**Background**

We are a consumer toy brand and have our toys made under contract. For two cartoon racers that we hold under licence, we want a remote-controlled battle kart set: two karts, two drivers and two handsets, one team red and one blue. Players ram each other. A hit in the side throws the other driver out and stops that kart until he is put back. Users are children from six, on living-room floors.

**Goals**

- Both karts drive at once without disturbing each other, from 5 m away.
- At least 0.5 m/s on a hard floor; the kart can turn round within a 220 mm circle.
- A square ram by the other kart anywhere along at least 25 mm of either side throws the driver 50 mm or higher.
- A child puts the driver back by hand with less than 10 N, even when he is held 15° askew.
- The teams play alike and differ only in colour, character and radio.

**Constraints**

- 50,000 sets a year. It is a cheap, mass-market toy, and cost weighs heavily in every choice, tooling included.
- Kart: at most 140 x 100 mm, and 110 mm high with its driver; any aerial may reach 200 mm above the floor.
- Handset: at most 160 mm wide, for small hands.
- Set with cells: at most 900 g.
- Supply: replaceable AA cells, 4.5 V in each kart. A cell put in backwards must do no harm.
- Drop: 850 mm onto a hard floor.
- Abuse: 100 N pressed down on one wheel's corner of a kart; 20 N sideways on a seated driver's head.
- Carpet hair must stay out of the drive, and a wheel held by hand must not burn out anything.
- Toy safety to EN 71-1 and EN 62115: cells behind a closure that needs a tool and keeps its loose parts, and no sharp ends.

---

**Steering decides the back of the kart**

I start with the 220 mm turning circle. On a 68 mm wheelbase, front wheels steered to a generous 45° still sweep a circle of about 270 mm. If each rear wheel has its own motor, the kart pivots about the middle of its rear axle. The farthest point, the nose, is then 95.4 mm away, which makes a 191 mm circle. So I take two motors and no steering gear.

The price is that the front wheels must slide sideways. I put the kart at 260 g, or 2.6 N, about half of it on each axle. Soft rear tyres with a friction of 0.8 give 1.0 N at 36 mm from the middle, a turning moment of 37 N·mm. The front wheels share one axle and can only slide, 76 mm from the pivot. Hard tyres at 0.3 resist with 0.3 x 1.3 N x 76 mm = 30 N·mm. Rubber at the front would stop the turn. The rear tyres are therefore TPE, 30 mm across, and the front ones ABS, 23 mm across. Carpet may upset this balance.

Two 130-size motors in line, with their gear chambers, need about 82 mm, and there are 60 mm between the rear hubs. Side by side and pointing opposite ways, they fit a gearbox 55 mm wide. One case moulding serves both halves, turned round.

Three spur stages of module 0.5, 10:30, 10:30 and 10:28, give 25.2:1. At 10,000 rpm the wheel turns at 397 rpm, which is 0.62 m/s. The motor's rated 1 mN·m becomes 1 x 25.2 x 0.72 = 18 mN·m at the wheel. The tyre slips at about 0.5 N x 15 mm = 8 mN·m, so in play the floor gives way before the motor. For a wheel held by hand, the driver chip limits each motor to 0.6 A. That makes 22 mN·m at the output gear, a tooth force of 3.1 N and roughly 7 MPa in the tooth, which is light work for acetal. The case and covers are acetal too, so they serve as greased bearings, and they close the gears off from hair.

**Three cells between axle and gearbox**

4.5 V means three AA cells. From the front axle to the gearbox there are 51 mm. Cells laid lengthwise need 54.6 mm with contacts and springs. Laid across, three rows take 44 mm. They lie across, low under the driver, and the bay's roof becomes the deck for ejector, latch and receiver.

A cell's plus cap reaches its contact through a channel 6.2 mm wide. The flat end of a reversed cell can't enter, so it makes no circuit. The door's screw is kept on the door by a gripping washer.

**Throwing the driver**

A kart at full speed carries ½ x 0.26 kg x 0.62² = 50 mJ. Lifting a 30 g driver by 50 mm takes 15 mJ. Using the ram itself to throw him would work at full speed and fail at half speed, with 12 mJ left at most. A solenoid would need a sensor and a burst of current from small cells. So the child stores the energy when he puts the driver back, and the ram only releases a latch.

The driver's hollow stem slips over an upright tube and pushes down a plunger on a spring of 0.22 N/mm. It pushes with 3.6 N when cocked and 1 N after its 12 mm stroke, so it gives about 28 mJ. Against 0.29 N of weight that is 94 mm before friction, and the stem is off the tube after 22 mm.

Each side has a flap 17.8 mm long, hung from its top edge. It stands about 4 mm proud of the pod and 3 mm proud of the rear tyre, so the nose meets it first. The flap pushes a nylon slider, whose 38° ramp moves the latch's pin. A slider travel of 1.3 mm moves the pin 1.0 mm at a 14.5 mm arm, which is 4°. The hook's edge then moves by 1.0 mm at its near end and 1.3 mm at its far end, which just clears its 1.0 mm hold on the stem's collar. At the nose's height that takes 1.8 mm of the flap's 3.7 mm. I estimate the push at 2 N, so about 4 mJ are enough. A ram at half speed brings 6 mJ even if the struck kart slides freely, so it counts too; a push from standstill has only 1.0 N of grip and doesn't.

A gabled rib on the tube and a keyway in the stem turn the driver to the front from about 20° either way. The stem also holds a leaf switch shut. When he flies, the motor driver sleeps and the kart is out of play.

20 N at the top of his head, 75 mm above the tube's root, makes 1.5 N·m. The 10 mm tube with its 7 mm bore sees about 20 MPa, half of what ABS bears. The base under it is the weaker place, so it is 2 mm thick, lies flat on the bay's roof and has a rounded root.

**Radio and handset**

A 2.4 GHz link would hide its aerials, but it needs a programmed transceiver at each end. I give one team 27 MHz and the other 40 MHz, with simple receivers and the same board outline. A quarter wave at 27 MHz is 2.8 m, so any aerial on a toy is far too short, and reach is what I pay. The kart gets a springy 0.6 mm wire with its tip looped; the handset gets a sleeved aerial that screws out.

The handset has one rocker under each thumb, 84 mm apart: drive on one side, turn on the other. A 6° tilt at 8 mm from the pivot presses a rubber switch by 0.84 mm, and it closes after 0.5 mm. The rocker's keel then stops on the board.

**Making, wiring and building it**

100,000 karts and as many handsets a year justify injection moulds. The shells and trim are ABS, mostly with 1.5 mm walls, drafted and drawn in one direction where possible. Both teams share the body, chassis and handset tools; only the drivers' heads, faces, fronts and hands differ. Sliding pieces are acetal or nylon. Axles are 2 mm bolt steel, cut from wire, knurled at their presses and hardened to about 38 HRC. With 100 N on a wheel, 5.9 mm outside its bearing, the stress is 590 N·mm / 0.785 mm³ = 750 MPa, which soft steel wouldn't survive. Contacts are stamped.

Motors, switches, cells, springs for the cells, connectors, gear pins and screws are bought. The motors' leads run through the right pod and the aerial's through the left, with a coil of slack so that the body can lie beside the chassis. Every lead to a board is plugged.

The gearbox is built first, with pinions and rims pressed on outside it against an anvil. Contacts, switch, front axle and gearbox go into the chassis, and the front wheels are pressed on their axle. Ejector, sliders, latch, flaps and receiver then follow from above. The trimmed body closes the kart with five screws from below, and the same five open it for repair.

**Check against the brief**

- Kart size: met, 123 x 87 mm, 98 mm high with the driver, 179 mm to the aerial's tip.
- Handset width: met, about 143 mm. How its grips suit six-year-olds' hands is to be tried.
- Set mass: 780 g by estimate, inside 900 g.
- Speed: 0.62 m/s at the motor's running speed, met by calculation.
- Turning circle: 191 mm on a hard floor by calculation; carpet is to be tested.
- Side hit: the flap and the 17 mm wide tip of the nose give about 32 mm, met on paper for a square ram; the force that frees the latch is to be tested. One that comes 20° askew finds a shorter strip, which I accept.
- Throw: 94 mm before friction; to be tested.
- Putting him back: 3.6 N plus a little for the latch when he is held straight, met by calculation. The gable turns him from about 20° askew, but the push that this adds in a child's grip isn't in the sum, and has to be measured at 15° against the 10 N. Turned further, he stands on the gable and is pushed off again.
- 20 N on the head: I estimate that the socket's base begins to yield at about 24 N. That is a thin margin, to be tested.
- 100 N on one corner: the axles spring back, with 750 MPa against a yield of about 1,000 MPa at 38 HRC; the plastic round them is to be tested.
- 850 mm drop, 2.2 J for a kart: to be tested.
- 5 m reach with both sets on: to be tested, and the short aerials are its weak spot.
- 4.5 V and reversed cells: met.
- Hair: the gears are enclosed, but the axles have no seals; to be tested. Held wheel: current limited, heating to be tested.
- EN 71-1 and EN 62115: to be tested. Alike teams: met in karts and handsets; the two drivers' weights are to be compared. Cost: not costed.

design.py (build123d, millimetres) builds the pieces and their assembly, and ends with product, the parts list, where each made piece names the folder of its shop programs. Its other words: bodies: what moves as one, the first standing still; flexible: thin and springy; cables: drawn only; show: about six seconds of the product at work; yearly: how many are made in a year; spec: the ratings, loads, sizes and flows of such a product. Part 1 of 4:

FILE: design.py
"""Radio-controlled battle karts: two karts, two drivers that are thrown out by a hit in the side, two handsets."""

import math
from bisect import bisect
from functools import cache
from itertools import accumulate, combinations

from build123d import *


# ---------------------------------------------------------------- mouldings and screws
WALL, RIB, DRAFT, FINE_DRAFT, SHUT_OFF = 1.5, 1.2, 1.0, 0.6, 3.5
SCREW_D, SCREW_L, LONG_SCREW_L, SCREW_HEAD_D, SCREW_HEAD_H = 2.3, 6, 8, 4.4, 1.9  # tapping screws; the long ones close housings
PILOT_D, CLEAR_D, BOSS_D, WELL_D, WELL_OD, SEAT = 1.85, 2.7, 4.8, 5.0, 7.4, 1.3
PEG_D, PEG_PLAY, GLUE_PLAY = 2.2, 0.15, 0.08

# ---------------------------------------------------------------- kart body: x across, y to the rear, z up
COCKPIT_Z, COCKPIT_X, SKIRT_Z, CHIN_Z = 31, 20.5, 12, 6.5
POD_X, POD_Z, POD_FRONT, BLOCK_REAR = 39, 37, -29.7, -33.3
TOWER_FRONT, TOWER_REAR, TOWER_Z, TOWER_X, NOZZLE_Z = 20.8, 38, 52.8, (COCKPIT_X + POD_X) / 2, 43.4
WING_X, WING_Z, DECK_Z, TAIL_Y = 43.2, 34, 38.5, 50.8
NOSE_TOP, NOSE_KNEE, COLUMN_TILT = 37, -35.6, 28
# Side profiles (y, z), from the front foot over the top to the rear foot; then the x range and the bevels of both sides.
NOSE = dict(profile=[(-63.4, CHIN_Z), (-66, 18.4), (-55.2, NOSE_TOP), (NOSE_KNEE, NOSE_TOP), (NOSE_KNEE + 14, NOSE_TOP - 14 * math.tan(math.radians(COLUMN_TILT))), (NOSE_KNEE + 14, CHIN_Z)], x=(-10.5, 10.5), bevel=(2.2, 2.2))
FLOOR_PAN = dict(profile=[(-52, CHIN_Z), (-52, 17), (-44.5, 28.6), (-29, COCKPIT_Z), (20, COCKPIT_Z), (20, CHIN_Z)], x=(-23, 23))
FRONT_BLOCK = dict(profile=[(-58, CHIN_Z), (-60, 14.3), (-51.4, 31.2), (BLOCK_REAR, 29), (BLOCK_REAR, CHIN_Z)], x=(19, POD_X), bevel=(0, 2), prow=(27.8, 0.52))
POD = dict(profile=[(POD_FRONT, SKIRT_Z), (POD_FRONT, 31.3), (-24, POD_Z), (TOWER_REAR, POD_Z), (TOWER_REAR, SKIRT_Z)], x=(COCKPIT_X, POD_X), bevel=(0, 3.2))
TOWER = dict(profile=[(TOWER_FRONT, SKIRT_Z), (TOWER_FRONT, TOWER_Z), (TOWER_REAR, TOWER_Z), (TOWER_REAR, SKIRT_Z)], x=(COCKPIT_X, POD_X), bevel=(2.8, 2.8))
WING = dict(profile=[(-7.4, SKIRT_Z), (-7.4, 30), (-3.4, WING_Z), (44.5, WING_Z), (53, 19), (53, SKIRT_Z)], x=(27, WING_X), bevel=(0, 4), nib=4)
TAIL_FIN = dict(profile=[(30, SKIRT_Z), (30, WING_Z), (44.5, WING_Z), (53, 19), (53, SKIRT_Z)], x=(18, 33))
DECK = dict(profile=[(14.3, SKIRT_Z), (14.3, COCKPIT_Z), (18.3, DECK_Z), (46.5, DECK_Z), (TAIL_Y, 28), (TAIL_Y, SKIRT_Z)], x=(-21, 21))
REAR_ARCH = [(8, 0), (8, 25), (38, 25), (43.7, SKIRT_Z), (44, 0)]  # it runs into the trigger's notch
DIMPLE_AT, DIMPLE_D, DIMPLE_Z = (15, -41), 1.4, 28.7
TUNNEL_X, TUNNEL_Z = 30.3, 26.9  # room for the chassis
BODY_SCREWS = [(0, -55.5, 20), (33.5, -20.3, 22), (-33.5, -20.3, 22), (33, 47.6, 9), (-33, 47.6, 9)]  # x, y, height of the joint

# ---------------------------------------------------------------- trim
TRIM_WALL = 1.3
COVER_Z = 44.3
COVER_LID = dict(profile=[(17.4, COCKPIT_Z), (17.4, 40), (20, COVER_Z), (44.6, COVER_Z), (46, DECK_Z), (46, COCKPIT_Z)], x=(-15.8, 15.8), bevel=(0.8, 0.8))
SEAT_BACK = dict(profile=[(12.8, COCKPIT_Z), (18.1, 42), (21.5, 42), (21.5, COCKPIT_Z)], x=(-19.9, 19.9))
BOLSTER = dict(profile=[(-2, COCKPIT_Z), (-2, 33), (18.1, 42), (19, 42), (19, COCKPIT_Z)], x=(18.4, 19.9))
REAR_COVER_SCREWS = [(8, 22.5), (-9, 41.5)]
PANEL_W, PANEL_H, PANEL_TOP, PANEL_FOOT, PANEL_BEVEL = 17.6, 15.8, 6.6, 17.4, 2.6
PANEL_HOLES, PANEL_HOLE_D = [(x, z) for x in (-2.5, 2.5) for z in (3.6, 11.4)], 1.7
PANEL_WINDOW, NOZZLE_WINDOW, WINDOW_Z = 13.4, 9.6, 48.6  # openings in the towers
NOZZLE_STEPS = [(14.2, 18.4, 2.6), (12.2, 17.6, 4.9), (10.2, 16.8, 7)]  # width, height, length
EXHAUST_X, EXHAUST_Z, EXHAUST_STEPS = 8.7, 20, [(14.4, 10, 3.2), (11.6, 7.6, 6)]
WHEEL_RING_D, WHEEL_RING_T, SPOKE_W, SPOKE_ROOT, COLUMN_D, COLUMN_L, COLUMN_Y = 18.4, 2.3, 2.4, 3.6, 5.6, 6, -32.6
WHIP_D, WHIP_AT, WHIP_EYE_R, WHIP_RUN, WHIP_BEND_R, WHIP_L, WHIP_LOOP_R, WHIP_END = 0.6, (7, 40), 1.6, 5.5, 2.5, 135, 2.2, 1.5  # the kart's wire aerial; its eye lies under the rear cover
LUG_D, LUG_L, LUG_T = 4.8, 5.5, 0.3  # its solder tag
AERIAL_LEAD_D, AERIAL_HOLE, AERIAL_CLIP, AERIAL_COIL = 1.0, (-10, 22.5), (-24.2, 5, 34), (-27.7, -2.8, 4)  # its lead, with a coil of slack (x, y, radius)

# ---------------------------------------------------------------- chassis, cell bays and contacts
FLOOR_Z, CHASSIS_X, CHASSIS_FRONT = 3.5, 28.8, -49.6
CELL_D, CELL_L, CELL_PITCH, CELL_LIFT = 14.3, 50.3, 14.6, 8.9  # IEC LR6 (AA); lift: its axis above the door's outside
BAY_X, BAY_H, BAY_WALL, LINING = 27.3, 16.3, 1.4, 1.95
KART_BAY = dict(y=-13.6, cells=3, screw=-44.3, tab_x=16, tab_l=3.2)
HANDSET_BAY = dict(y=-5, cells=2, screw=-25.5, tab_x=10, tab_l=4.4)
DOOR_X, DOOR_PLAY, DOOR_TAB_W, DOOR_CUP_H, DOOR_NECK_W, KEEPER_D, KEEPER_T = 27.6, 0.2, 10, 3.5, 20, 4.6, 0.3
CONTACT_T, CONTACT_W, CONTACT_H, CONTACT_R, CONTACT_FOOT, CONTACT_SLOT = 0.5, 13, 14.3, 0.5, 1.8, 0.7
PIP_D, PIP_H, PLUS_CHANNEL, MINUS_CHANNEL, SIGN = 3, 0.9, 6.2, 10.4, (19, 4, 1, 0.3)  # only a cell's plus cap enters the plus channel; sign: x, length, width, depth
CELL_SPRING_D, CELL_SPRING_WIRE, CELL_SPRING_FREE = (9.6, 5.2), 0.6, 7.5  # 1.2 N/mm: 4.8 N on a cell of 49.2, 6.4 N on one of 50.5
CELL_SPRING_FITTED = 2 * (BAY_X - CONTACT_T) - PIP_H - CELL_L
TAG_W, TAG_L, TAG_HOLE, TAG_R, TAG_ANGLE = 3, 4.8, (1.3, 1.5), 1.0, 35  # hole: diameter, distance from the end
ROOF_Z = FLOOR_Z + BAY_H + BAY_WALL
SWITCH_AT, SWITCH_EARS, SWITCH_Z, SWITCH_BODY, KNOB, SWITCH_TRAVEL = (16, -45.4), 15, 10.5, (10.5, 5.7, 5), 3, 3
RECEIVER_X, RECEIVER_Y, RECEIVER_WING, RECEIVER_Z, RECEIVER_T = 19, (-43.4, -16.8), (26.3, -28.4), 23.2, 1.0  # wing: its reach and its front
RECEIVER_SCREWS = [(x, KART_BAY["y"] - CELL_PITCH / 2) for x in (-15.5, 15.5)]
LEG_HOLE_D, PLUG_GRIP = 1.0, 0.03
# Keyed connectors, JST PH and Molex PicoBlade. end, sides: the housing, from the pins; mated: the height with the plug in; tail: the pins under the housing.
PH = dict(pitch=2.0, end=1.95, sides=(-2.8, 1.7), wall=0.55, high=6, mated=8, pin=0.5, tail=3.4, hole=0.75)
PICOBLADE = dict(pitch=1.25, end=1.5, sides=(-1.15, 2.05), wall=0.4, high=4.2, mated=5.7, pin=0.32, tail=2.3, hole=0.5)
SUPPLY_PLUG, SIGNAL_PLUG, MOTOR_PLUG = dict(PH, poles=2), dict(PICOBLADE, poles=2), dict(PICOBLADE, poles=4)
# Each with the x and y of its first pin, and its turn
RECEIVER_PLUGS = {"cells": (SUPPLY_PLUG, 5.5, -40.6, 180), "seat": (SIGNAL_PLUG, -2.5, -41.1, 0), "aerial": (SIGNAL_PLUG, -23.6, -22.3, 90), "motors": (MOTOR_PLUG, 23.6, -20.4, 270)}

# ---------------------------------------------------------------- wheels and drive
FRONT_Y, FRONT_D, FRONT_HUB_X, REAR_Y, REAR_D, REAR_HUB_X = -39, 23, 28.9, 29, 30, 30.2
AXLE_D, AXLE_HOLE_D, PINION_BORE, KNURL_BORE, END_PLAY, AXLE_POINT, KNURL_L = 2.0, 2.15, 1.98, 1.97, 0.2, 0.2, 4
RIM_D, RIM_W, RIM_HUB, RIM_BORE_L, RIM_FLANGE_D, TYRE_GRIP, TREADS = 18, 9, 1.2, 6.4, 19.4, 0.5, 24
MODULE, PINION_TEETH, WHEEL_TEETH, OUTPUT_TEETH, SHIFT, BACKLASH, MESH_GAP = 0.5, 10, 30, 28, 0.3, 0.06, 0.1
RATIO = (WHEEL_TEETH / PINION_TEETH) ** 2 * OUTPUT_TEETH / PINION_TEETH
MOTOR_RPM, MOTOR_TORQUE, STALL_TORQUE, EFFICIENCY = 10000, 0.001, 0.0012, 0.72  # running speed; rated torque, and that at the driver's limit of 0.6 A, N m; three greased meshes
MOTOR_D, MOTOR_FLATS, MOTOR_L, MOTOR_NOSE, MOTOR_TAIL, MOTOR_SHAFT, MOTOR_FLAT = 20, 15, 25, (6, 1.6), (10, 2), 9.5, 0.5  # 130 motor with a D-shaft
MOTOR_AT, MOTOR_FACE, MOTOR_TAG_Y, MOTOR_TAG_Z = (8.2, 3), 13.5, 2.2, 11.4  # gearbox: (y, z) from the axle, x from the middle
CASE_OUTLINE = [(-17.1, -10), (17.1, -10), (17.1, 10.9), (5.2, 20.3), (-5.2, 20.3), (-17.1, 10.9)]
CASE_PLATE, CASE_RIM, CASE_WALL, COVER_T = (13.6, 15), 26.2, 1.3, 1.4
CASE_SCREW, COVER_SCREWS = (3.6, 16.5), [(-13.6, -6.5), (13.6, -6.5)]
PINION_X, PINION_L, GEAR_X, GEAR_FACE, GEAR_L, OUTPUT_X, OUTPUT_FACE, OUTPUT_L = 15.3, 7, (15.6, 18.9), 2.5, 7, 26, 3, 4
PIN_X, PIN_L, HALF_AXLE_X, FIRST_SHAFT_ANGLE = (14.5, 15.6), 12, 13.8, 131.5

# ---------------------------------------------------------------- ejector
SEAT_Y, SOCKET_D, SOCKET_BORE, SOCKET_EARS, EAR_Z = 1, 10, 7, [(-12.5, 4.8), (12.5, 4.8)], 25.6
SOCKET_BASE_Y, SOCKET_BASE_T, SOCKET_CORNER_R, SOCKET_ROOT_R = (-6.5, 9.8), 2, 1.5, 0.5  # its base, from the sliders' lanes to the end of the cell bay's roof
SEAT_KEY_W, SEAT_KEY_R, SEAT_KEY_Z, SEAT_KEY_PLAY, RIDGE_R, RIDGE_W, RIDGE_Z = 4.4, 6.3, 29.4, 0.22, 7.8, 7.6, 31.2  # the socket's key, and the stem's ridge over its keyway
STROKE, SPRING_D, SPRING_WIRE, SPRING_FITTED, SPRING_FREE, SPRING_COILS = 12, 6.2, 0.45, 10, 26.5, 10
PLUNGER_D, PLUNGER_ROD_D, PLUNGER_FLANGE, PLUNGER_TOP = 6.3, 3.6, 1.5, 47
STEM_D, STEM_BORE, STEM_FOOT, COLLAR_D, COLLAR_Z, SEAT_HOLE_D, SEAT_GAP = 13, 10.4, 23.8, 16, 24.9, 16.8, 0.3
COLLAR_CONE = (0.8, 0.7)  # width and height of the cone that pushes the latch aside
SEAT_LEAD_IN, SEAT_LEAD_ANGLE = 0.6, 30  # the lower mouth of the seat's hole guides the rising collar
LANE_Y, SLIDER_W, SLIDER_H, SLIDER_TRAVEL, RAMP, TIP_X = -11.5, 6.8, 3.5, 2.9, 38, 6.4
TRIGGER_PAD_Y, TRIGGER_PAD_Z, TRIGGER_GAP, TRIGGER_SWING = (WING["profile"][0][0], 10.4), (SKIRT_Z, 29.4), 0.4, 15.5  # the front of each wing is the trigger
HINGE_X, HINGE_Z, HINGE_D, ARM_T, PUSH_Z, NUB_Z = 34.4, 33, 2.4, 1.6, 22.5, 26.5  # its hinge, its arm, the bar that pushes the slider, and the nub that stops it outward
SADDLE_Y, SADDLE_X, SADDLE_T, SADDLE_Z, LEAD_SLOT = (-16.5, 11.8), (27.9, 36.9), 2.2, 33.6, (30.3, 2, 31)  # slot for the motors' leads: x, width, floor
PIVOT_X, PIVOT_D, POST_W, LATCH_T, LATCH_PIN_D, HOOK_OVERLAP, LATCH_TAIL, LATCH_SWING = 14.5, 2.6, 3.6, 2, 3, 1.0, 7, 9.5
RETURN_D, RETURN_WIRE, RETURN_FITTED, RETURN_FREE, RETURN_COILS = 3.4, 0.3, 12, 15, 18
RETURN_PEG_D, SLIDER_PEG_L = RETURN_D - 2 * RETURN_WIRE - 0.4, 5  # pegs of latch and slider that hold these springs
LATCH_SPRING_Y, LATCH_SPRING_Z = LANE_Y + 1.2, 26.6
LEAF_AT, LEAF_BASE, LEAF_L, LEAF_Z, WIRE_FORK = (-22.5, -2.6), (6, 4.6, 4.2), 14.6, STEM_FOOT + 1.2, (24, 8.6, 25.8)

# ---------------------------------------------------------------- drivers: origin on the seat axis
TORSO = [(0, 31.2), (9.4, 31.5), (11.4, 34), (11.4, 41.5), (10, 46), (8.1, 48.2), (8.1, 53.5)]  # radius, height
NECK_R, NECK_Z, NECK_FLANGE, TORSO_PEG = 8.1, 51, [(9.5, 54.5), (9.5, 55.7)], (8.5, 41)
SHOULDER, HIP = (13, 45.4, 4.9), (11.8, 36.3, 4.8)  # x, z, radius
BACK_LIMBS = [(*SHOULDER, 6), (*HIP, 6.5)]  # x, z, radius, reach from the parting
BAZZI = dict(size=(25.6, 24.2), z=72.8, lean=8, ear=(17.8, 17.4, 8.1), pegs=[(0, 21.4), (-22.8, 0), (22.8, 0)],
             face=[(0, 5.6), (11, 3), (17.2, -6.2), (11.6, -14.6), (0, -17.8)],
             relief=[(7.6, -7.6, 6.2, 3.2, -4, -0.3), (8.6, -4.2, 6.6, 3.6, -8, 0.55), (0, 2.4, 6.6, 2.2, 0, 0.7), (0, -13.6, 1.7, 1.2, 0, -0.5)],  # eyes, lids, forelock, mouth: x, z, half sizes, slant, height
             limbs=[(*SHOULDER, 13), (*HIP, 18), (8.2, 45, 4.3, 16.5), (0, 38.4, 6.8, 13.6), (0, 42.6, 4.9, 17.5)])
DAO = dict(size=(23.2, 24.2), z=73.2, lean=0, ear=(21.4, 0, 10.7), pegs=[(0, 21.4), (-29.2, 0), (29.2, 0)],
           face=[(0, -1.8), (6.5, 0.8), (13, 2), (16.6, -5.5), (12.5, -14.3), (0, -17.2)],
           relief=[(7.6, -7.4, 5, 2.8, 10, 0.5), (7.9, -9.2, 4.9, 2.8, 10, -0.2), (4.6, -13.2, 1.1, 1.4, 0, 0.4)],
           limbs=[(*SHOULDER, 7), (*HIP, 19.8), (0, 42.6, 4.4, 15.5)])
FACE_SINK, FACE_LAP, FACE_T = 0.6, 1.1, 2.7
ARM_R, ARM_L, HAND_D, HAND_Y = 3.0, 23.5, 12.6, -21.5

# ---------------------------------------------------------------- handset: x across, y toward the aerial, z out of its face
CASE, SEAM_Z, FACE_Z, BACK_Z = WALL, 25, 36.3, 5.5
SEAM_KNEE, SEAM_FALL, RIDGE_X, RIDGE_FALL, RIDGE_END = -8, 0.5, 7, 0.4, 35.75  # the seam falls along the grips and across the pods
BRIDGE_FRONT, BRIDGE_REAR, BRIDGE_X, BRIDGE_R = -31.7, 17.3, 38, 140
DISC_AT, DISC_R, DISC_Z, CROSS = (42, -6), 22, 38.5, (17.8, 5.6, 9.4)  # cross: reach, half width at the ends, waist
POD_AT, POD_R, POD_TOP, CAP_R, CAP_H, CAP_HOLE_R = (20.5, -27.6), 15, 37, 12.6, 4.2, 10.6
SHOULDER_X, SHOULDER_W, SHOULDER_Y, SHOULDER_Z = 41.7, 21.6, 26, (2.55, 34.3)
KEY_W, KEY_Z, KEY_L, KEY_PLUG_W = 17.2, (25.1, 32.4), 3, 14
HUMP_W, HUMP_Y, HUMP_Z = 21, 22.6, (19, 31)
# Grip rows: distance toward the hand, inner x, outer x, lowest z, highest z.
GRIP = [(0, 38, 58, 10, 30), (9, 36, 64.6, 7.5, 32.5), (19, 35.5, 66.8, 4.5, 33), (28, 36.2, 68.5, 1, 30.6), (37, 38.2, 70.2, -3.4, 24.2), (46, 41.4, 71.4, -6.2, 15.2)]
GRIP_TIP, GRIP_SPLAY, GRIP_DROOP, GRIP_FULL = 14, 2, 0.25, (3.0, 2.4)
INLAY = [(61.4, -20.4), (67.2, -44.5), (51, -49.2), (41, -28.9)]
INLAY_T, INLAY_PEGS = 1.0, [(50, -34), (59, -44)]
PLATE = [(9.3, 2), (14, 6.4), (22.2, 10.6), (20, 13)]
PLATE_REAR, PLATE_T, PLATE_SINK, PLATE_PEGS = 14.5, 1.2, 0.3, [(-7, 8.5), (7, 8.5)]
ROCKER = [(3.3, 11), (6.6, 4), (6.6, -4), (3.3, -11), (-3.3, -11), (-6.6, -4), (-6.6, 4), (-3.3, 11)]
ROCKER_ARROW = [(-1.7, 5.4), (1.7, 5.4), (0, 8.4)]
ROCKER_Z, ROCKER_H, ROCKER_PIN_D, ROCKER_PIN_X, ROCKER_GAP, ROCK, BUTTON_AT = 35.4, 5.5, 2.4, 9.4, 0.5, 6, 8
BUTTON_BASE, BUTTON_H, BUTTON_D = (6, 6, 2.4), 5, 3.4  # rubber tact switch that closes after 0.5 of its 1 mm
LAMP_Y, LAMP_Z, SLIDE_Y, SLIDE_DISH, SLIDE_BODY = -1.2, 31.3, -14.6, (9, 18.6, 1.0), (5.6, 11.5, 5)
TRANSMITTER_X, TRANSMITTER_Y, TRANSMITTER_Z, TRANSMITTER_T = 54, (-22, 8), 27.4, 1.2
TRANSMITTER_SCREWS = [(-20.5, 3.6), (20.5, 3.6)]
TRANSMITTER_PLUGS = {"cells": (SUPPLY_PLUG, 33, -18, 0), "aerial": (SIGNAL_PLUG, -32, 4.5, 180)}  # under the board
HANDSET_SCREWS = [(56, -29, 18), (SHOULDER_X, 17, 22)]  # x, y, height of the joint; two more go into the caps
CAP_JOINT = 32
AERIAL_TILT, MOUNT_L, MOUNT_STEP, MOUNT_D, MOUNT_BASE = 5, 8.8, 4.2, 7, (19, 10)
AERIAL_L, AERIAL_D, CORE_D, TIP_D, TIP_L = 167, 4, 1.2, 6.3, 10.5
AERIAL_SINK = 5  # the sleeve stands so deep in its mount, which keeps bending off the crimp
STUD_THREAD, STUD_PITCH, STUD_L, STUD_POINT, STUD_RELIEF, STUD_COLLAR_D, STUD_COLLAR_L, STUD_HOLE_L, INSERT_L = 3, 0.5, 4.5, 0.35, 1, 3.8, 6, 4.5, 5  # M3

# ---------------------------------------------------------------- where the four toys stand: x, y, heading
KART_AT = {"red": (-138.5, 129.5, -0.4), "blue": (6, 140, -1)}
HANDSET_AT = {"red": (-79.2, 16.2, -3.5), "blue": (85.2, 12.5, -1.6)}
HANDSET_TILT, HANDSET_LIFT = 8, 0.7


# ================================================================ features
def slope(degrees):
    return math.tan(math.radians(degrees))


def post(x, y, d, z0, z1, draft=DRAFT):
    """A round boss, peg or hole, d across at z0, that narrows toward z1."""
    base, high = Plane((x, y, z0), x_dir=(1, 0, 0), z_dir=(0, 0, z1 - z0)), abs(z1 - z0)
    return Solid.make_cone(d / 2, d / 2 - high * slope(draft), high, base) if draft else Solid.make_cylinder(d / 2, high, base)


def rod(start, way, d, length, draft=0):
    """The same along any direction."""
    return Plane(start, z_dir=way).location * post(0, 0, d, 0, length, draft)


def convex(faces):
    """The solid that lies behind all of these faces, each an outward normal and a point."""
    planes = [(Vector(n).normalized(), Vector(n).normalized().dot(Vector(p))) for n, p in faces]
    corners = []
    for (a, i), (b, j), (c, k) in combinations(planes, 3):
        if abs(det := a.dot(b.cross(c))) > 1e-7:
            p = (b.cross(c) * i + c.cross(a) * j + a.cross(b) * k) / det
            if all(n.dot(p) < d + 1e-7 for n, d in planes) and all((p - q).length > 1e-5 for q in corners):
                corners.append(p)
    sides = []
    for n, d in planes:
        if len(ring := [p for p in corners if abs(n.dot(p) - d) < 1e-6]) > 2:
            middle = sum(ring, Vector()) / len(ring)
            u = (ring[0] - middle).normalized()
            sides.append(Face(Wire.make_polygon(sorted(ring, key=lambda p: math.atan2((p - middle).dot(n.cross(u)), (p - middle).dot(u))))))
    return Solid(Shell(sides))


def inset(faces, wall):
    return [(n, Vector(p) - Vector(n).normalized() * wall) for n, p in faces]


def prism(outline, z0, z1, draft=DRAFT, less=0):
    """A convex outline (anticlockwise) at z0, less an offset, that narrows toward z1."""
    way = 1 if z1 > z0 else -1
    sides = [((b[1] - a[1], a[0] - b[0], way * slope(draft) * math.dist(a, b)), (*a, z0)) for a, b in zip(outline, outline[1:] + outline[:1])]
    return convex([*inset(sides, less), ((0, 0, -way), (0, 0, z0)), ((0, 0, way), (0, 0, z1))])


def pad(x0, x1, y0, y1, z0, z1, draft=DRAFT):
    """A rib, pad or pocket, of these sizes at z0, that narrows toward z1."""
    (x0, x1), (y0, y1) = sorted((x0, x1)), sorted((y0, y1))
    return prism([(x0, y0), (x1, y0), (x1, y1), (x0, y1)], z0, z1, draft)


def plate(x, y, wide, long, z0, z1, draft=DRAFT):
    return pad(x - wide / 2, x + wide / 2, y - long / 2, y + long / 2, z0, z1, draft)


def facets(profile, x, bevel=(0, 0), prow=None, nib=0, wall=0, sole=None):
    """A faceted block of the kart: a side profile between two drafted sides, with bevels along its top. prow: x of a pointed front, and its sweep.
    nib: a bevel on the outer front corner. With sole it runs down to that height without a chin; with wall it is the room inside."""
    lean, faces = slope(DRAFT), []
    for k, (a, b) in enumerate(zip(profile, profile[1:])):
        n = Vector(0, a[1] - b[1], b[0] - a[0]).normalized()
        at = Vector(0, *a)
        if abs(n.Z) < 1e-9:
            n, at = Vector(0, n.Y, lean), Vector(0, a[0], COCKPIT_Z)
        elif n.Z < 0 and sole is not None:
            n, at = Vector(0, -1, lean if wall else slope(SHUT_OFF)), Vector(0, *(a if wall else b))
        elif n.Z > 0 and not (prow and k < 2):
            faces += [(n + Vector(s, 0, 0), at + Vector(edge - s * c, 0, 0)) for s, edge, c in zip((-1, 1), x, bevel) if c]
        faces += [(n + Vector(-s * n.Y * prow[1], 0, 0), at + Vector(prow[0], 0, 0)) for s in (-1, 1)] if prow and k < 2 else [(n, at)]
    faces += [((s, 0, lean), (edge, 0, COCKPIT_Z)) for s, edge in zip((-1, 1), x)]
    faces += [((1, -1, 1.5 * lean), (x[1] - nib, profile[0][0], COCKPIT_Z))] if nib else []
    return convex([*inset(faces, wall), ((0, 0, -1), (0, 0, profile[0][1] if sole is None else sole))])


def other_side(shape):
    return shape.mirror(Plane.YZ)


def both(*shapes):
    """These, and their mirror images on the other side."""
    return [*shapes, *map(other_side, shapes)]


def united(shapes):
    first, *rest = shapes
    return first.fuse(*rest).clean() if rest else first


def turned(profile, rounds=(), arc=360):
    """A (radius, height) profile turned about z; rounds: (corner's number, radius)."""
    with BuildPart() as body:
        with BuildSketch(Plane.XZ) as section:
            Polygon(*profile, align=None)
            for k, r in rounds:
                fillet(section.vertices().sort_by_distance((*profile[k], 0))[0], r)
        revolve(axis=Axis.Z, revolution_arc=arc)
    return body.part


def across(profile, x0, x1):
    """A (y, z) profile drawn along x."""
    return Solid.extrude(Face(Wire.make_polygon([(x0, *p) for p in profile])), (x1 - x0, 0, 0))


def screw_well(x, y, z0, joint):
    """The tower of a screw that goes in from below at z0, and what is hollow in it: the well, the hole and a register for the boss above."""
    grown = 2 * (joint - z0) * slope(FINE_DRAFT)
    hollow = [post(x, y, WELL_D + grown, z0 - 1, joint - SEAT, FINE_DRAFT), post(x, y, CLEAR_D, joint - SEAT, joint, 0)]
    return post(x, y, WELL_OD + grown, z0, joint + 0.8, FINE_DRAFT), hollow, post(x, y, BOSS_D + 0.25, joint, joint + 1, 0)


def screw_boss(x, y, joint, root):
    """A boss that ends at joint."""
    return post(x, y, BOSS_D + 2 * abs(root - joint) * slope(FINE_DRAFT), root, joint, FINE_DRAFT)


def pilot(x, y, mouth, end):
    return post(x, y, PILOT_D, mouth, end, FINE_DRAFT)


UPRIGHT = Plane.XZ.location  # a feature drawn along z then points to -y, with its y upward
SIDEWAYS = Plane.YZ.location  # and here to +x, with its x along y and its y upward


# ================================================================ kart: body and trim
@cache
def body_skin(wall=0, sole=None):
    """The body's outside as one solid, or with wall the room inside it."""
    blocks = [facets(**b, wall=wall, sole=sole) for b in (NOSE, FLOOR_PAN, DECK, FRONT_BLOCK, POD, TOWER, WING, TAIL_FIN)]
    return united(blocks[:3] + both(*blocks[3:]))


def column_foot():
    return Vector(0, COLUMN_Y, NOSE_TOP - (COLUMN_Y - NOSE_KNEE) * slope(COLUMN_TILT))


def gear_room():
    """Room over the gearbox."""
    (y0, z0), (y1, z1), x = *CASE_OUTLINE[2:4], CASE_RIM + COVER_T + 0.8
    ridge = [(REAR_Y + s * y, REAR_D / 2 + z + 0.3) for s, y, z in ((1, y0, z0), (1, y1, z1), (-1, y1, z1), (-1, y0, z0))]
    return across(ridge, -x, x) & plate(0, REAR_Y, 2 * x, 60, TUNNEL_Z - 1, DECK_Z)


def wheel_gaps():
    """The slots between front blocks and pods, through which the tyres show."""
    return both(pad(19.6, 24, BLOCK_REAR, POD_FRONT, COCKPIT_Z + 1, 25, 0))


def tunnel():
    """Room for the chassis."""
    return [pad(-TUNNEL_X, TUNNEL_X, -47.6, 46, 0, 16), pad(-TUNNEL_X, TUNNEL_X, -44.5, 46, 0, TUNNEL_Z)]


def side_openings():
    """The right side's wheel arches and the notch of its trigger."""
    z, r, x0, x1 = FRONT_D / 2, FRONT_D / 2 + 1.2, TUNNEL_X - 1.5, WING_X + 2
    foot = r + z * slope(SHUT_OFF)
    front = [rod((x0, FRONT_Y, z), (1, 0, 0), 2 * r, x1 - x0), across([(FRONT_Y - foot, 0), (FRONT_Y - r, z), (FRONT_Y + r, z), (FRONT_Y + foot, 0)], x0, x1)]
    top = TRIGGER_PAD_Z[1] + TRIGGER_GAP
    gap = TRIGGER_GAP + (top - SKIRT_Z + 1) * slope(2.3)
    return united(front), across(REAR_ARCH, POD_X + 1.5, x1), pad(POD_X - 3, x1 + 1, TRIGGER_PAD_Y[0] - gap, TRIGGER_PAD_Y[1] + gap, SKIRT_Z - 1, top, 2.3)


def exhaust_notch():
    wide, high, _ = EXHAUST_STEPS[0]
    return plate(0, TAIL_Y, 2 * EXHAUST_X + wide + 2, 6, SKIRT_Z - 1, EXHAUST_Z + high / 2 + 0.15, SHUT_OFF)


def tower_windows():
    """Openings for the booster panels and nozzles."""
    out = lambda sill: (WINDOW_Z - sill) * slope(SHUT_OFF) - 0.1
    return both(*[pad(TOWER_X - wide / 2 - out(sill), TOWER_X + wide / 2 + out(sill), y + way * out(sill), y - 5 * way, sill, WINDOW_Z, SHUT_OFF)
                  for wide, y, way, sill in ((PANEL_WINDOW, TOWER_FRONT, -1, POD_Z - 4), (NOZZLE_WINDOW, TOWER_REAR, 1, WING_Z - 2))])


@cache
def make_body():
    under = COCKPIT_Z - WALL
    with BuildPart() as body:
        add(body_skin())
        add(body_skin(WALL, 0), mode=Mode.SUBTRACT)
        # Room for the chassis
        add(tunnel(), mode=Mode.SUBTRACT)
        add(pad(-26, 26, POD_FRONT + WALL - 0.4, 46, 0, under), mode=Mode.SUBTRACT)
        add(gear_room(), mode=Mode.SUBTRACT)
        add(both(facets(TAIL_FIN["profile"], (0, TAIL_FIN["x"][1]), wall=WALL, sole=under)), mode=Mode.SUBTRACT)  # the room in each tail fin opens into the deck's
        add(wheel_gaps(), mode=Mode.SUBTRACT)
        add(both(*side_openings()), mode=Mode.SUBTRACT)
        add([exhaust_notch(), *tower_windows()], mode=Mode.SUBTRACT)
        add(both(post(*DIMPLE_AT, DIMPLE_D, COCKPIT_Z, DIMPLE_Z)), mode=Mode.SUBTRACT)
        # Screw bosses
        roofs = body_skin(WALL / 2, 0)
        for x, y, joint in BODY_SCREWS:
            add(screw_boss(x, y, joint, POD_Z) & roofs)
            add(pilot(x, y, joint, POD_Z) & body_skin(WALL, 0), mode=Mode.SUBTRACT)
        add(screw_boss(*WHIP_AT, DECK_Z - 6, DECK_Z - 1))
        add(post(*WHIP_AT, PILOT_D, DECK_Z, DECK_Z - 7, 0), mode=Mode.SUBTRACT)
        # Ribs that hold down latch, sliders, the triggers' hinges and the gearbox, and a clip for the aerial's lead
        latch_top, slider_top, case_top = COLLAR_Z + LATCH_T + 0.1, ROOF_Z + SLIDER_H + 0.2, REAR_D / 2 + CASE_OUTLINE[3][1]
        add(post(0, SEAT_Y, SEAT_HOLE_D + 2 * WALL, under, latch_top))
        add([plate(x, LANE_Y, WALL, 6, under, latch_top) for x in (PIVOT_X - 2.4, 2.4)])
        add(plate(-10.5, LANE_Y, WALL, SLIDER_W, under, slider_top, FINE_DRAFT))
        add(both(plate(26, LANE_Y, WALL, SLIDER_W, POD_Z - WALL, slider_top, FINE_DRAFT)))
        add(both(*[plate(HINGE_X, y - 0.5, 3, SADDLE_T + 0.6, POD_Z - WALL + 0.2, HINGE_Z + HINGE_D / 2 + 0.15) for y in SADDLE_Y]))
        clip_x, clip_y, clip_z = AERIAL_CLIP
        add(plate(clip_x, clip_y, 5, WALL, POD_Z - WALL, clip_z - 1.4).cut(plate(clip_x, clip_y, AERIAL_LEAD_D, 3, clip_z - 2, clip_z + AERIAL_LEAD_D / 2, 0)))
        add(both(plate(CASE_PLATE[1] + 2, REAR_Y, WALL, 9, DECK_Z - WALL, case_top, 0)))
        # Holes for the driver's stem, the screws of steering column and rear cover, and the aerial's lead
        add(post(0, SEAT_Y, SEAT_HOLE_D, latch_top - 1, COCKPIT_Z + 1, FINE_DRAFT), mode=Mode.SUBTRACT)
        add(post(0, SEAT_Y, SEAT_HOLE_D + 2 * SEAT_LEAD_IN, latch_top, under, SEAT_LEAD_ANGLE), mode=Mode.SUBTRACT)
        with BuildSketch(Plane.XY.offset(COCKPIT_Z + 1)):
            with Locations((0, COLUMN_Y - 0.35)):
                SlotOverall(3.1, SCREW_D + 0.2, rotation=90)
        extrude(amount=NOSE_TOP - COCKPIT_Z, mode=Mode.SUBTRACT)
        with Locations(*[(*p, DECK_Z) for p in REAR_COVER_SCREWS]):
            Cylinder(SCREW_D / 2 + 0.1, 2 * WALL + 1, mode=Mode.SUBTRACT)
        add([post(x, y, WELL_D, DECK_Z - WALL - 0.5, DECK_Z - SEAT) for x, y in REAR_COVER_SCREWS], mode=Mode.SUBTRACT)
        with Locations((*AERIAL_HOLE, DECK_Z)):
            Cylinder(1.5, 2 * WALL + 1, mode=Mode.SUBTRACT)
    return body.part


@cache
def cover_skin(wall=0, sole=None):
    blocks = [facets(**b, wall=wall, sole=sole) for b in (COVER_LID, SEAT_BACK)]
    return united(blocks if wall else blocks + both(facets(**BOLSTER, sole=sole)))


@cache
def make_rear_cover():
    with BuildPart() as cover:
        add(cover_skin())
        add(cover_skin(TRIM_WALL, COCKPIT_Z - 1), mode=Mode.SUBTRACT)
        add(facets(**DECK), mode=Mode.SUBTRACT)
        add([screw_boss(x, y, DECK_Z, COVER_Z) & cover_skin(TRIM_WALL / 2, COCKPIT_Z - 1) for x, y in REAR_COVER_SCREWS])
        add([pilot(x, y, DECK_Z, COVER_Z - 0.9) for x, y in REAR_COVER_SCREWS], mode=Mode.SUBTRACT)
        add(plate(WHIP_AT[0] + WHIP_EYE_R, 45, 1.6, 4, DECK_Z - 1, DECK_Z + 1.5, 0), mode=Mode.SUBTRACT)  # way of the aerial
    return cover.part


def panel_skin(wall=0, past=0):
    """A booster's front panel, with its rim at y = 0 and its foot at z = 0."""
    lean, half = slope(DRAFT), PANEL_W / 2
    front = Vector(0, -PANEL_H, PANEL_FOOT - PANEL_TOP).normalized()
    faces = [(front, (0, -PANEL_FOOT, 0)), ((0, -lean, 1), (0, 0, PANEL_H)), ((0, -lean, -1), (0, 0, 0))]
    for s in (-1, 1):
        faces += [((s, -lean, 0), (s * half, 0, 0)), ((s, -1.5 * lean, 1), (s * (half - PANEL_BEVEL), 0, PANEL_H)),
                  ((s, -1.5 * lean, -1), (s * (half - 1.2), 0, 0)), (front + Vector(s, 0, 0), (s * (half - PANEL_BEVEL), -PANEL_FOOT, 0))]
    return convex([*inset(faces, wall), ((0, 1, 0), (0, past, 0))])


@cache
def make_booster_panel():
    fin = PANEL_WINDOW / 2 - 0.25
    with BuildPart() as panel:
        add(panel_skin())
        add(panel_skin(TRIM_WALL, 1), mode=Mode.SUBTRACT)
        # Two fins that enter the tower
        add(both(UPRIGHT * pad(fin - 1.7, fin + 1.2, 6.8, 8.4, PANEL_FOOT, 0, FINE_DRAFT) & panel_skin(TRIM_WALL / 2)))
        add(both(UPRIGHT * pad(fin - 1.4, fin, 7, 8.2, 0, -1.8, 0)))
        add([rod((x, -PANEL_FOOT, z), (0, 1, 0), PANEL_HOLE_D, PANEL_FOOT) for x, z in PANEL_HOLES], mode=Mode.SUBTRACT)
    return panel.part


def stepped(steps, less=0, z0=0, x=0):
    """A stepped pipe along z, with cut corners; less: the room in it."""
    cut = lambda w, h, c=1.4: [(x + s * (w / 2 - a), s * t * (h / 2 - b)) for s in (1, -1) for t, a, b in ((-1, c, 0), (-1, 0, c), (1, 0, c), (1, c, 0))]
    return united([prism(cut(w, h), z0, length - less, 2, less) for w, h, length in steps])


@cache
def make_nozzle():
    (wide, high, length), plug = NOZZLE_STEPS[-1], (NOZZLE_WINDOW - 0.4, 2 * (WINDOW_Z - NOZZLE_Z) - 0.4)
    with BuildPart() as nozzle:
        add(stepped(NOZZLE_STEPS))
        add(plate(0, 0, *plug, 0, -WALL, 0))  # plug
        add(plate(0, 0, *(size - 2 * RIB for size in plug), -2, length - 2.6, 2), mode=Mode.SUBTRACT)
        add(plate(0, 0, wide - 3.4, high - 3.4, length + 0.1, length - 1.2, 5), mode=Mode.SUBTRACT)
    return nozzle.part


@cache
def make_exhaust():
    wide, high, _ = EXHAUST_STEPS[0]
    mouth_w, mouth_h, length = EXHAUST_STEPS[-1]
    with BuildPart() as exhaust:
        # Flange and plug
        with BuildSketch(Plane.XY.offset(-WALL)):
            with Locations((0, -0.6)):
                RectangleRounded(2 * EXHAUST_X + wide + 2.4, high + 4, 1)
        extrude(amount=-RIB)
        add(plate(0, 0, 2 * EXHAUST_X + wide, high, -WALL, 0, 0))
        for x in (-EXHAUST_X, EXHAUST_X):
            add(stepped(EXHAUST_STEPS, x=x))
            add(plate(x, 0, mouth_w - 2.8, mouth_h - 2.8, length + 0.1, -WALL + 0.2, 2), mode=Mode.SUBTRACT)
    return exhaust.part


@cache
def make_steering_wheel():
    ring_r = (WHEEL_RING_D - WHEEL_RING_T) / 2
    with BuildPart() as wheel:
        with Locations((0, 0, COLUMN_L)):
            Torus(ring_r, WHEEL_RING_T / 2)
        # Three spokes that deepen toward the column
        dish = turned([(0, COLUMN_L), (ring_r, COLUMN_L), (ring_r, COLUMN_L - 0.8), (COLUMN_D / 2, COLUMN_L - SPOKE_ROOT), (0, COLUMN_L - SPOKE_ROOT)])
        spoke = united([pad(1, ring_r - 0.2, -SPOKE_W / 2, SPOKE_W / 2, COLUMN_L, COLUMN_L + 0.8), pad(1, ring_r - 0.2, -SPOKE_W / 2, SPOKE_W / 2, COLUMN_L, 0) & dish])
        add([spoke.rotate(Axis.Z, angle) for angle in (10, 170, 270)])
        add([post(0, 0, COLUMN_D + 0.2, COLUMN_L, z) for z in (0, COLUMN_L + 0.8)])
        add(pilot(0, 0, 0, COLUMN_L - 0.6), mode=Mode.SUBTRACT)
    return wheel.part


def whip_path():
    """The kart's aerial: an eye round its screw, a run to the rear, the upright wire, and a closed loop that blunts the tip."""
    r, bend, loop, top = WHIP_EYE_R, WHIP_BEND_R, WHIP_LOOP_R, WHIP_BEND_R + WHIP_L
    y, low, q = WHIP_RUN + bend, top - WHIP_END, math.sqrt(0.5)
    with BuildLine() as path:
        Line((-r, WHIP_END, 0), (-r, 0, 0))
        ThreePointArc((-r, 0, 0), (0, -r, 0), (r, 0, 0))
        Line((r, 0, 0), (r, WHIP_RUN, 0))
        ThreePointArc((r, WHIP_RUN, 0), (r, WHIP_RUN + bend * q, bend * (1 - q)), (r, y, bend))
        Line((r, y, bend), (r, y, top))
        ThreePointArc((r, y, top), (r, y + loop, top + loop), (r, y + 2 * loop, top))
        Line((r, y + 2 * loop, top), (r, y + 2 * loop, low))
        TangentArc((r, y + 2 * loop, low), (r, y + loop, low - loop), tangent=(0, 0, -1))
        Line((r, y + loop, low - loop), (r, y + loop - WHIP_END, low - loop))
    return path.wire()


@cache
def make_wire_aerial():
    path = whip_path()
    with BuildPart() as aerial:
        with BuildSketch(Plane(path @ 0, z_dir=path % 0)):
            Circle(WHIP_D / 2)
        sweep(path=path)
    return aerial.part


# ================================================================ cell bay, door and contacts, the same in kart and handset
def bay_span(y, cells, **_):
    half = cells * CELL_PITCH / 2 + 0.1
    return y - half, y + half


def cell_rows(y, cells, **_):
    return [y + (k - (cells - 1) / 2) * CELL_PITCH for k in range(cells)]


def contact_places(bay):
    """(side, y, cells that it spans): the cells lie in series, the first with its plus toward +x."""
    rows = cell_rows(**bay)
    bridges = [(-(-1) ** k, (a + b) / 2, 2) for k, (a, b) in enumerate(zip(rows, rows[1:]))]
    return [(1, rows[0], 1), ((-1) ** len(rows), rows[-1], 1), *bridges]


def door_neck(bay, grown=0):
    """The outline of the tongue that carries a door's screw."""
    front, root, tip = bay_span(**bay)[0], DOOR_NECK_W / 2 + grown, WELL_OD / 2 - 0.4 + grown
    return [(-tip, bay["screw"] - 1), (tip, bay["screw"] - 1), (root, front + 1), (-root, front + 1)]


def contact_tag(span):
    """Where a contact has its tag, along its width."""
    return (1 - span) * CELL_PITCH / 2


def bay_walls(bay, z):
    """What a bay adds to a floor whose outside lies at z."""
    front, rear = bay_span(**bay)
    return [pad(-BAY_X - WALL, BAY_X + WALL, front - WALL, rear + WALL, z + 0.5, z + BAY_H + BAY_WALL, FINE_DRAFT),
            prism(door_neck(bay, 2), z + 0.5, z + 2 * WALL),
            post(0, bay["screw"], WELL_OD + 3.4, z + 0.5, z + DOOR_CUP_H + RIB),
            screw_boss(0, bay["screw"], z + DOOR_CUP_H + LONG_SCREW_L, z + DOOR_CUP_H)]


def bay_hollow(bay, z):
    """And what it takes away from below: cell room, contact slots, polarity signs, the door's recess and the notches for its tabs."""
    front, rear = bay_span(**bay)
    roof, floor = z + BAY_H, z + WALL
    with BuildPart() as hollow:
        add(pad(-BAY_X + LINING, BAY_X - LINING, front, rear, floor, roof, FINE_DRAFT))
        add([plate(0, y + CELL_PITCH / 2, 30, WALL, roof + 1, roof - 3) for y in cell_rows(**bay)[:-1]], mode=Mode.SUBTRACT)
        add(pad(-DOOR_X - DOOR_PLAY, DOOR_X + DOOR_PLAY, front, rear, z - 1, floor, 0))
        for side, y, span in contact_places(bay):
            wide = CONTACT_W + (span - 1) * CELL_PITCH
            slot_x, grown = side * (BAY_X - CONTACT_SLOT / 2), 2 * (roof - floor) * slope(FINE_DRAFT)
            add(plate(slot_x, y, CONTACT_SLOT + grown, wide + 0.1 + grown, floor, roof, FINE_DRAFT))
            add(plate(slot_x, y - side * contact_tag(span), CONTACT_SLOT, TAG_W + 0.6, roof, roof + BAY_WALL, 0))
        sign_x, long, bold, deep = SIGN
        for k, y in enumerate(cell_rows(**bay)):
            plus = (-1) ** k
            add([pad(s * (BAY_X - 0.5), s * (BAY_X - LINING - 1), y - wide / 2, y + wide / 2, floor, roof, FINE_DRAFT) for s, wide in ((plus, PLUS_CHANNEL), (-plus, MINUS_CHANNEL))])
            add([plate(s * sign_x, y, *size, roof, roof + deep, 0) for s, size in ((plus, (long, bold)), (plus, (bold, long)), (-plus, (long, bold)))])
        add(both(pad(bay["tab_x"] - DOOR_TAB_W / 2 - 0.3, bay["tab_x"] + DOOR_TAB_W / 2 + 0.3, rear - 1, rear + WALL + 0.1, z - 1, floor + RIB + 0.6, 0)))
        add(prism(door_neck(bay, 2 * DOOR_PLAY), z - 1, floor, 0))
        add([post(0, bay["screw"], WELL_OD + 1.2, z - 1, z + DOOR_CUP_H), post(0, bay["screw"], KEEPER_D + 0.2, z + DOOR_CUP_H, z + DOOR_CUP_H + KEEPER_T + 0.1, 0)])
        add(pilot(0, bay["screw"], z + DOOR_CUP_H, z + DOOR_CUP_H + LONG_SCREW_L))
    return hollow.part


def door_well(bay):
    return united([post(0, bay["screw"], WELL_D, -1, DOOR_CUP_H - SEAT), post(0, bay["screw"], CLEAR_D, 1, DOOR_CUP_H, 0)])


def cell_door(bay):
    """Its outside lies at z = 0."""
    front, rear = bay_span(**bay)
    with BuildPart() as door:
        with BuildSketch():
            with Locations((0, bay["y"])):
                RectangleRounded(2 * DOOR_X, rear - front - 2 * DOOR_PLAY, 0.8)
            Polygon(*door_neck(bay), align=None)
        extrude(amount=WALL)
        add(post(0, bay["screw"], WELL_OD, 0, DOOR_CUP_H))
        add(door_well(bay), mode=Mode.SUBTRACT)
        tab = [(rear - 2, WALL), (rear - 0.4, WALL - 0.8), (rear + 0.9, WALL - 0.8), (rear + 0.9, WALL), (rear + bay["tab_l"], WALL), (rear + bay["tab_l"], WALL + 1), (rear + 1.4, WALL + RIB), (rear - 1.4, WALL + RIB)]
        add(both(across(tab, bay["tab_x"] - DOOR_TAB_W / 2, bay["tab_x"] + DOOR_TAB_W / 2)))
    return door.part


@cache
def make_kart_door():
    return cell_door(KART_BAY)


@cache
def make_handset_door():
    return cell_door(HANDSET_BAY)


def contact_pips(span):
    """Where the cells' axes meet a contact."""
    return [((k - (span - 1) / 2) * CELL_PITCH, CELL_LIFT - CONTACT_FOOT) for k in range(span)]


def contact_blank(span):
    """A plate in the x-y plane, y up from its foot, with a straight tag and a pip for each cell that rises toward +z. At a minus end the spring stands round the pip."""
    with BuildPart() as strip:
        with BuildSketch() as blank:
            Rectangle(CONTACT_W + (span - 1) * CELL_PITCH, CONTACT_H, align=(Align.CENTER, Align.MIN))
            with Locations((contact_tag(span), CONTACT_H)):
                Rectangle(TAG_W, TAG_L, align=(Align.CENTER, Align.MIN))
            with Locations((contact_tag(span), CONTACT_H + TAG_L - TAG_HOLE[1])):
                Circle(TAG_HOLE[0] / 2, mode=Mode.SUBTRACT)
            fillet(blank.face().outer_wire().vertices(), CONTACT_R)
        extrude(amount=CONTACT_T)
        for z, mode in ((CONTACT_T, Mode.ADD), (0, Mode.SUBTRACT)):
            add([post(*at, PIP_D + 2 * PIP_H, z, z + PIP_H, 45) for at in contact_pips(span)], mode=mode)
    return strip.part


TAG_HINGE = Axis((0, BAY_H + BAY_WALL - CONTACT_FOOT, -TAG_R), (-1, 0, 0))
TAG_ARC = math.radians(TAG_ANGLE) * (TAG_R + CONTACT_T / 2)


def contact(span):
    """As fitted: the tag is bent outward over the bay's roof, and holds the strip in."""
    blank, roof = contact_blank(span), TAG_HINGE.position.Y
    end = blank.split(Plane.ZX.offset(roof + TAG_ARC), Keep.TOP)
    with BuildPart() as strip:
        add(blank)
        split(bisect_by=Plane.ZX.offset(roof), keep=Keep.BOTTOM)
        revolve(strip.faces().sort_by(Axis.Y)[-1], TAG_HINGE, TAG_ANGLE)
        add(end.moved(Pos(0, -TAG_ARC)).rotate(TAG_HINGE, TAG_ANGLE))
    return strip.part


@cache
def make_end_contact():
    return contact(1)


@cache
def make_bridge_contact():
    return contact(2)


# ================================================================ chassis
def switch_ears():
    return [(SWITCH_AT[0] + s * SWITCH_EARS / 2, SWITCH_AT[1]) for s in (-1, 1)]

@cache
def chassis_hollows():
    """All that is cored from below."""
    bay = bay_hollow(KART_BAY, FLOOR_Z).cut(*[post(x, y, BOSS_D, FLOOR_Z + BAY_H + 1, RECEIVER_Z + RECEIVER_T - SCREW_L - 0.2) for x, y in RECEIVER_SCREWS])
    wells = [h for x, y, joint in BODY_SCREWS for h in screw_well(x, y, FLOOR_Z, joint)[1]]
    return [bay, *wells, plate(*SWITCH_AT, KNOB + SWITCH_TRAVEL + 1, KNOB + 1, FLOOR_Z - 1, FLOOR_Z + WALL, 0)]


def axle_cores():
    return both(rod((CHASSIS_X - 6.5, FRONT_Y, FRONT_D / 2), (1, 0, 0), AXLE_HOLE_D, 40))


@cache
def make_chassis():
    floor, lane, case_y = FLOOR_Z + WALL, SLIDER_W / 2 + 0.15, CASE_OUTLINE[1][0] + 0.1
    spring_x, spring_end = PIVOT_X + LATCH_TAIL, LATCH_SPRING_Y + RETURN_FITTED
    with BuildPart() as chassis:
        with BuildSketch(Plane.XY.offset(FLOOR_Z)):
            with Locations((0, CHASSIS_FRONT)):
                RectangleRounded(2 * CHASSIS_X + 0.6, REAR_Y + case_y + WALL + 0.4 - CHASSIS_FRONT, 2, align=(Align.CENTER, Align.MIN))
            for x, y, _ in BODY_SCREWS:
                with Locations((x, y)):
                    Circle(WELL_OD / 2 + 0.5)
                with Locations((0.87 * x, y + (4 if not x else -1.5 if y > REAR_Y else 0))):
                    Rectangle(7.6, 7.6 if y < REAR_Y else 4)
        extrude(amount=WALL)
        add(bay_walls(KART_BAY, FLOOR_Z))
        add([screw_well(x, y, FLOOR_Z, joint)[0] for x, y, joint in BODY_SCREWS])
        add([screw_well(x, y, FLOOR_Z, joint)[2] for x, y, joint in BODY_SCREWS], mode=Mode.SUBTRACT)
        add(both(plate(CHASSIS_X + 0.5, BODY_SCREWS[1][1], 3, 3.6, floor, ROOF_Z - 1, FINE_DRAFT)))
        # Front axle bearings
        hub = FRONT_HUB_X - END_PLAY
        add(both(pad(hub - 3, hub + 0.1, FRONT_Y - 2.8, FRONT_Y + 2.8, floor, FRONT_D / 2 + 2.6), pad(hub - 1.4, hub + 0.1, -47, FRONT_Y, floor, FRONT_D / 2 + 2.6)))
        # Pocket of the gearbox
        add(pad(-CHASSIS_X + 1, CHASSIS_X - 1, REAR_Y + case_y, REAR_Y + case_y + WALL, floor, 14))
        add([pad(x - WALL / 2, x + WALL / 2, bay_span(**KART_BAY)[1] + 1, REAR_Y - case_y, floor, 16, FINE_DRAFT) for x in (-24, -8, 8, 24)])
        add(both(pad(CASE_RIM + COVER_T + 0.1, CHASSIS_X + 0.3, REAR_Y - 10, REAR_Y + 10, floor, floor + 3)))
        # Bosses of the switch, the receiver and the ejector socket
        for places, top, root in ((switch_ears(), SWITCH_Z, floor), (RECEIVER_SCREWS, RECEIVER_Z, ROOF_Z), (SOCKET_EARS, EAR_Z, ROOF_Z)):
            add([screw_boss(x, y, top, root) for x, y in places])
        add([plate(x, bay_span(**KART_BAY)[0], 4, RIB, ROOF_Z, RECEIVER_Z, 0) for x in (-12, 12)])
        add(post(0, SEAT_Y, SPRING_D - 2 * SPRING_WIRE - 1.4, ROOF_Z, ROOF_Z + 2))
        # Lanes of the sliders, the posts of their springs, the latch's pivot and the cradle of its spring
        add(both(*[pad(start, CHASSIS_X - 0.2, LANE_Y + s * lane, LANE_Y + s * (lane + RIB), ROOF_Z, ROOF_Z + 3, 0) for s, start in ((-1, 9), (1, 4.5))]))
        add(both(plate(PIVOT_X, LANE_Y, POST_W, POST_W - 0.1, ROOF_Z, COLLAR_Z - 0.05, FINE_DRAFT)))
        add(post(PIVOT_X, LANE_Y, PIVOT_D, ROOF_Z, COLLAR_Z + LATCH_T + 0.6, 0))
        add(pad(spring_x - 3.2, spring_x + 3.2, spring_end - 6, spring_end + RIB + 0.1, ROOF_Z, LATCH_SPRING_Z + 1.6, FINE_DRAFT))
        add(pad(spring_x - 1.9, spring_x + 1.9, spring_end - 7, spring_end, LATCH_SPRING_Z + 2, LATCH_SPRING_Z - RETURN_D / 2 - 0.05, FINE_DRAFT), mode=Mode.SUBTRACT)
        add(pad(spring_x - 1.8, spring_x + 1.8, spring_end - 7, spring_end - 1.3, LATCH_SPRING_Z, ROOF_Z, FINE_DRAFT), mode=Mode.SUBTRACT)
        # Saddles of the triggers' hinges; a slot in one of them and a fork keep the motors' leads off slider, latch and spring
        add(both(*[pad(*SADDLE_X, y - SADDLE_T / 2, y + SADDLE_T / 2, FLOOR_Z, SADDLE_Z, FINE_DRAFT) for y in SADDLE_Y]))
        add(both(pad(SADDLE_X[0] - 0.7, CHASSIS_X, bay_span(**KART_BAY)[1] + 0.5, SADDLE_Y[1], floor, ROOF_Z, FINE_DRAFT)))
        for y in SADDLE_Y:
            add(both(rod((HINGE_X, y - SADDLE_T / 2, HINGE_Z), (0, 1, 0), HINGE_D + 0.2, SADDLE_T), plate(HINGE_X, y, HINGE_D + 0.2, SADDLE_T, HINGE_Z, SADDLE_Z + 1, 0)), mode=Mode.SUBTRACT)
        (slot_x, slot_w, slot_z), (fork_x, fork_y, fork_z) = LEAD_SLOT, WIRE_FORK
        add(plate(slot_x, SADDLE_Y[0], slot_w, SADDLE_T, SADDLE_Z, slot_z, FINE_DRAFT), mode=Mode.SUBTRACT)
        add(plate(fork_x, fork_y, slot_w + 2.8, WALL, ROOF_Z, COCKPIT_Z - WALL - 0.3, FINE_DRAFT).cut(plate(fork_x, fork_y, slot_w, 3, COCKPIT_Z, fork_z, FINE_DRAFT)))
        # Pocket of the seat switch
        for s in (-1, 1):
            add(plate(LEAF_AT[0], LEAF_AT[1] + s * (LEAF_BASE[1] / 2 + 0.65), LEAF_BASE[0], RIB, ROOF_Z, ROOF_Z + 2.8, 0))
        add(chassis_hollows(), mode=Mode.SUBTRACT)
        add(axle_cores(), mode=Mode.SUBTRACT)
        for places, top, end in ((switch_ears(), SWITCH_Z, FLOOR_Z + 0.9), (RECEIVER_SCREWS, RECEIVER_Z, RECEIVER_Z - SCREW_L), (SOCKET_EARS, EAR_Z, ROOF_Z - BAY_WALL)):
            add([pilot(x, y, top, end) for x, y in places], mode=Mode.SUBTRACT)
    return chassis.part


def plug_place(kind, x, y, turn):
    return Pos(x, y) * Rot(0, 0, turn)


def plug_pins(kind, *place):
    return [plug_place(kind, *place) * Pos(k * kind["pitch"], 0) for k in range(kind["poles"])]


@cache
def make_receiver():
    (front, rear), (reach, wing_front) = RECEIVER_Y, RECEIVER_WING
    with BuildPart() as board:
        with BuildSketch() as plan:
            with Locations((0, rear)):
                Rectangle(2 * RECEIVER_X, rear - front, align=(Align.CENTER, Align.MAX))
                Rectangle(2 * reach, rear - wing_front, align=(Align.CENTER, Align.MAX))
            fillet(plan.vertices(), 1)
            with Locations(*RECEIVER_SCREWS):
                Circle(CLEAR_D / 2, mode=Mode.SUBTRACT)
            for kind, *place in RECEIVER_PLUGS.values():
                with Locations(*plug_pins(kind, *place)):
                    Circle(kind["hole"] / 2, mode=Mode.SUBTRACT)
        extrude(amount=RECEIVER_T)
    return board.part


# ================================================================ gearbox, drawn with z along the shafts, x to the rear and y up
def centres(teeth):
    return MODULE * (PINION_TEETH + teeth) / 2 + MESH_GAP


def shaft_places():
    """Motor, first and second gear shaft, and axle."""
    first = Vector(*MOTOR_AT) + Vector(centres(WHEEL_TEETH), 0).rotate(Axis.Z, FIRST_SHAFT_ANGLE)
    a, b, c = first.length, centres(OUTPUT_TEETH), centres(WHEEL_TEETH)
    second = (first.normalized() * b).rotate(Axis.Z, math.degrees(math.acos((a * a + b * b - c * c) / (2 * a * b))))
    return [MOTOR_AT, (first.X, first.Y), (second.X, second.Y), (0, 0)]


def gear_phases():
    """The angle at which each of the four wheels stands in mesh with the one before."""
    places, phases = shaft_places(), [0]
    for a, b, teeth in zip(places, places[1:], (WHEEL_TEETH, WHEEL_TEETH, OUTPUT_TEETH)):
        line = math.degrees(math.atan2(b[1] - a[1], b[0] - a[0]))
        phases.append(line + 180 + 180 / teeth - (phases[-1] - line) * PINION_TEETH / teeth)
    return phases


def involute(teeth, shift):
    """The face of a spur gear, pressure angle 20 degrees, with a tooth on +x. The wheels' teeth are longer by the gap of the mesh."""
    angle, pitch = math.radians(20), MODULE * teeth / 2
    base, tip, root = pitch * math.cos(angle), pitch + MODULE * (1 + shift) + MESH_GAP * (shift < 0), pitch - MODULE * (1.25 - shift)
    unwind = lambda r: math.tan(math.acos(min(base / r, 1))) - math.acos(min(base / r, 1))
    half = lambda r: (MODULE * (math.pi / 2 + 2 * shift * math.tan(angle)) - BACKLASH) / (2 * pitch) + unwind(pitch) - unwind(r)
    polar = lambda r, a: Vector(r * math.cos(a), r * math.sin(a))
    start, edges = max(base, root), []
    radii = [start, (start + tip) / 2 - 0.05, tip]
    for k in range(teeth):
        mid, step = 2 * math.pi * k / teeth, 2 * math.pi / teeth
        for s in (-1, 1):
            edges.append(Edge.make_three_point_arc(*[polar(r, mid + s * half(r)) for r in radii]))
            edges += [Edge.make_line(polar(root, mid + s * half(root)), polar(start, mid + s * half(start)))] if start > root else []
        edges += [Edge.make_line(polar(tip, mid - half(tip)), polar(tip, mid + half(tip))), Edge.make_line(polar(root, mid + half(root)), polar(root, mid + step - half(root)))]
    return Face(Wire(edges))


def press_bore(z0, z1, d=KNURL_BORE):
    """A bore that is pressed on a 2 mm shaft, with a lead-in at z0."""
    way = 1 if z1 > z0 else -1
    return united([post(0, 0, d, z0, z1, 0), post(0, 0, d + 0.5, z0, z0 + 0.45 * way, 30)])


def shaft_flat(z0, z1):
    """What the flat takes off the motor's shaft."""
    return pad(AXLE_D / 2 - MOTOR_FLAT, AXLE_D, -AXLE_D, AXLE_D, z0, z1, 0)


def pinion_bore():
    return press_bore(0, PINION_L, PINION_BORE).cut(shaft_flat(0.5, PINION_L))
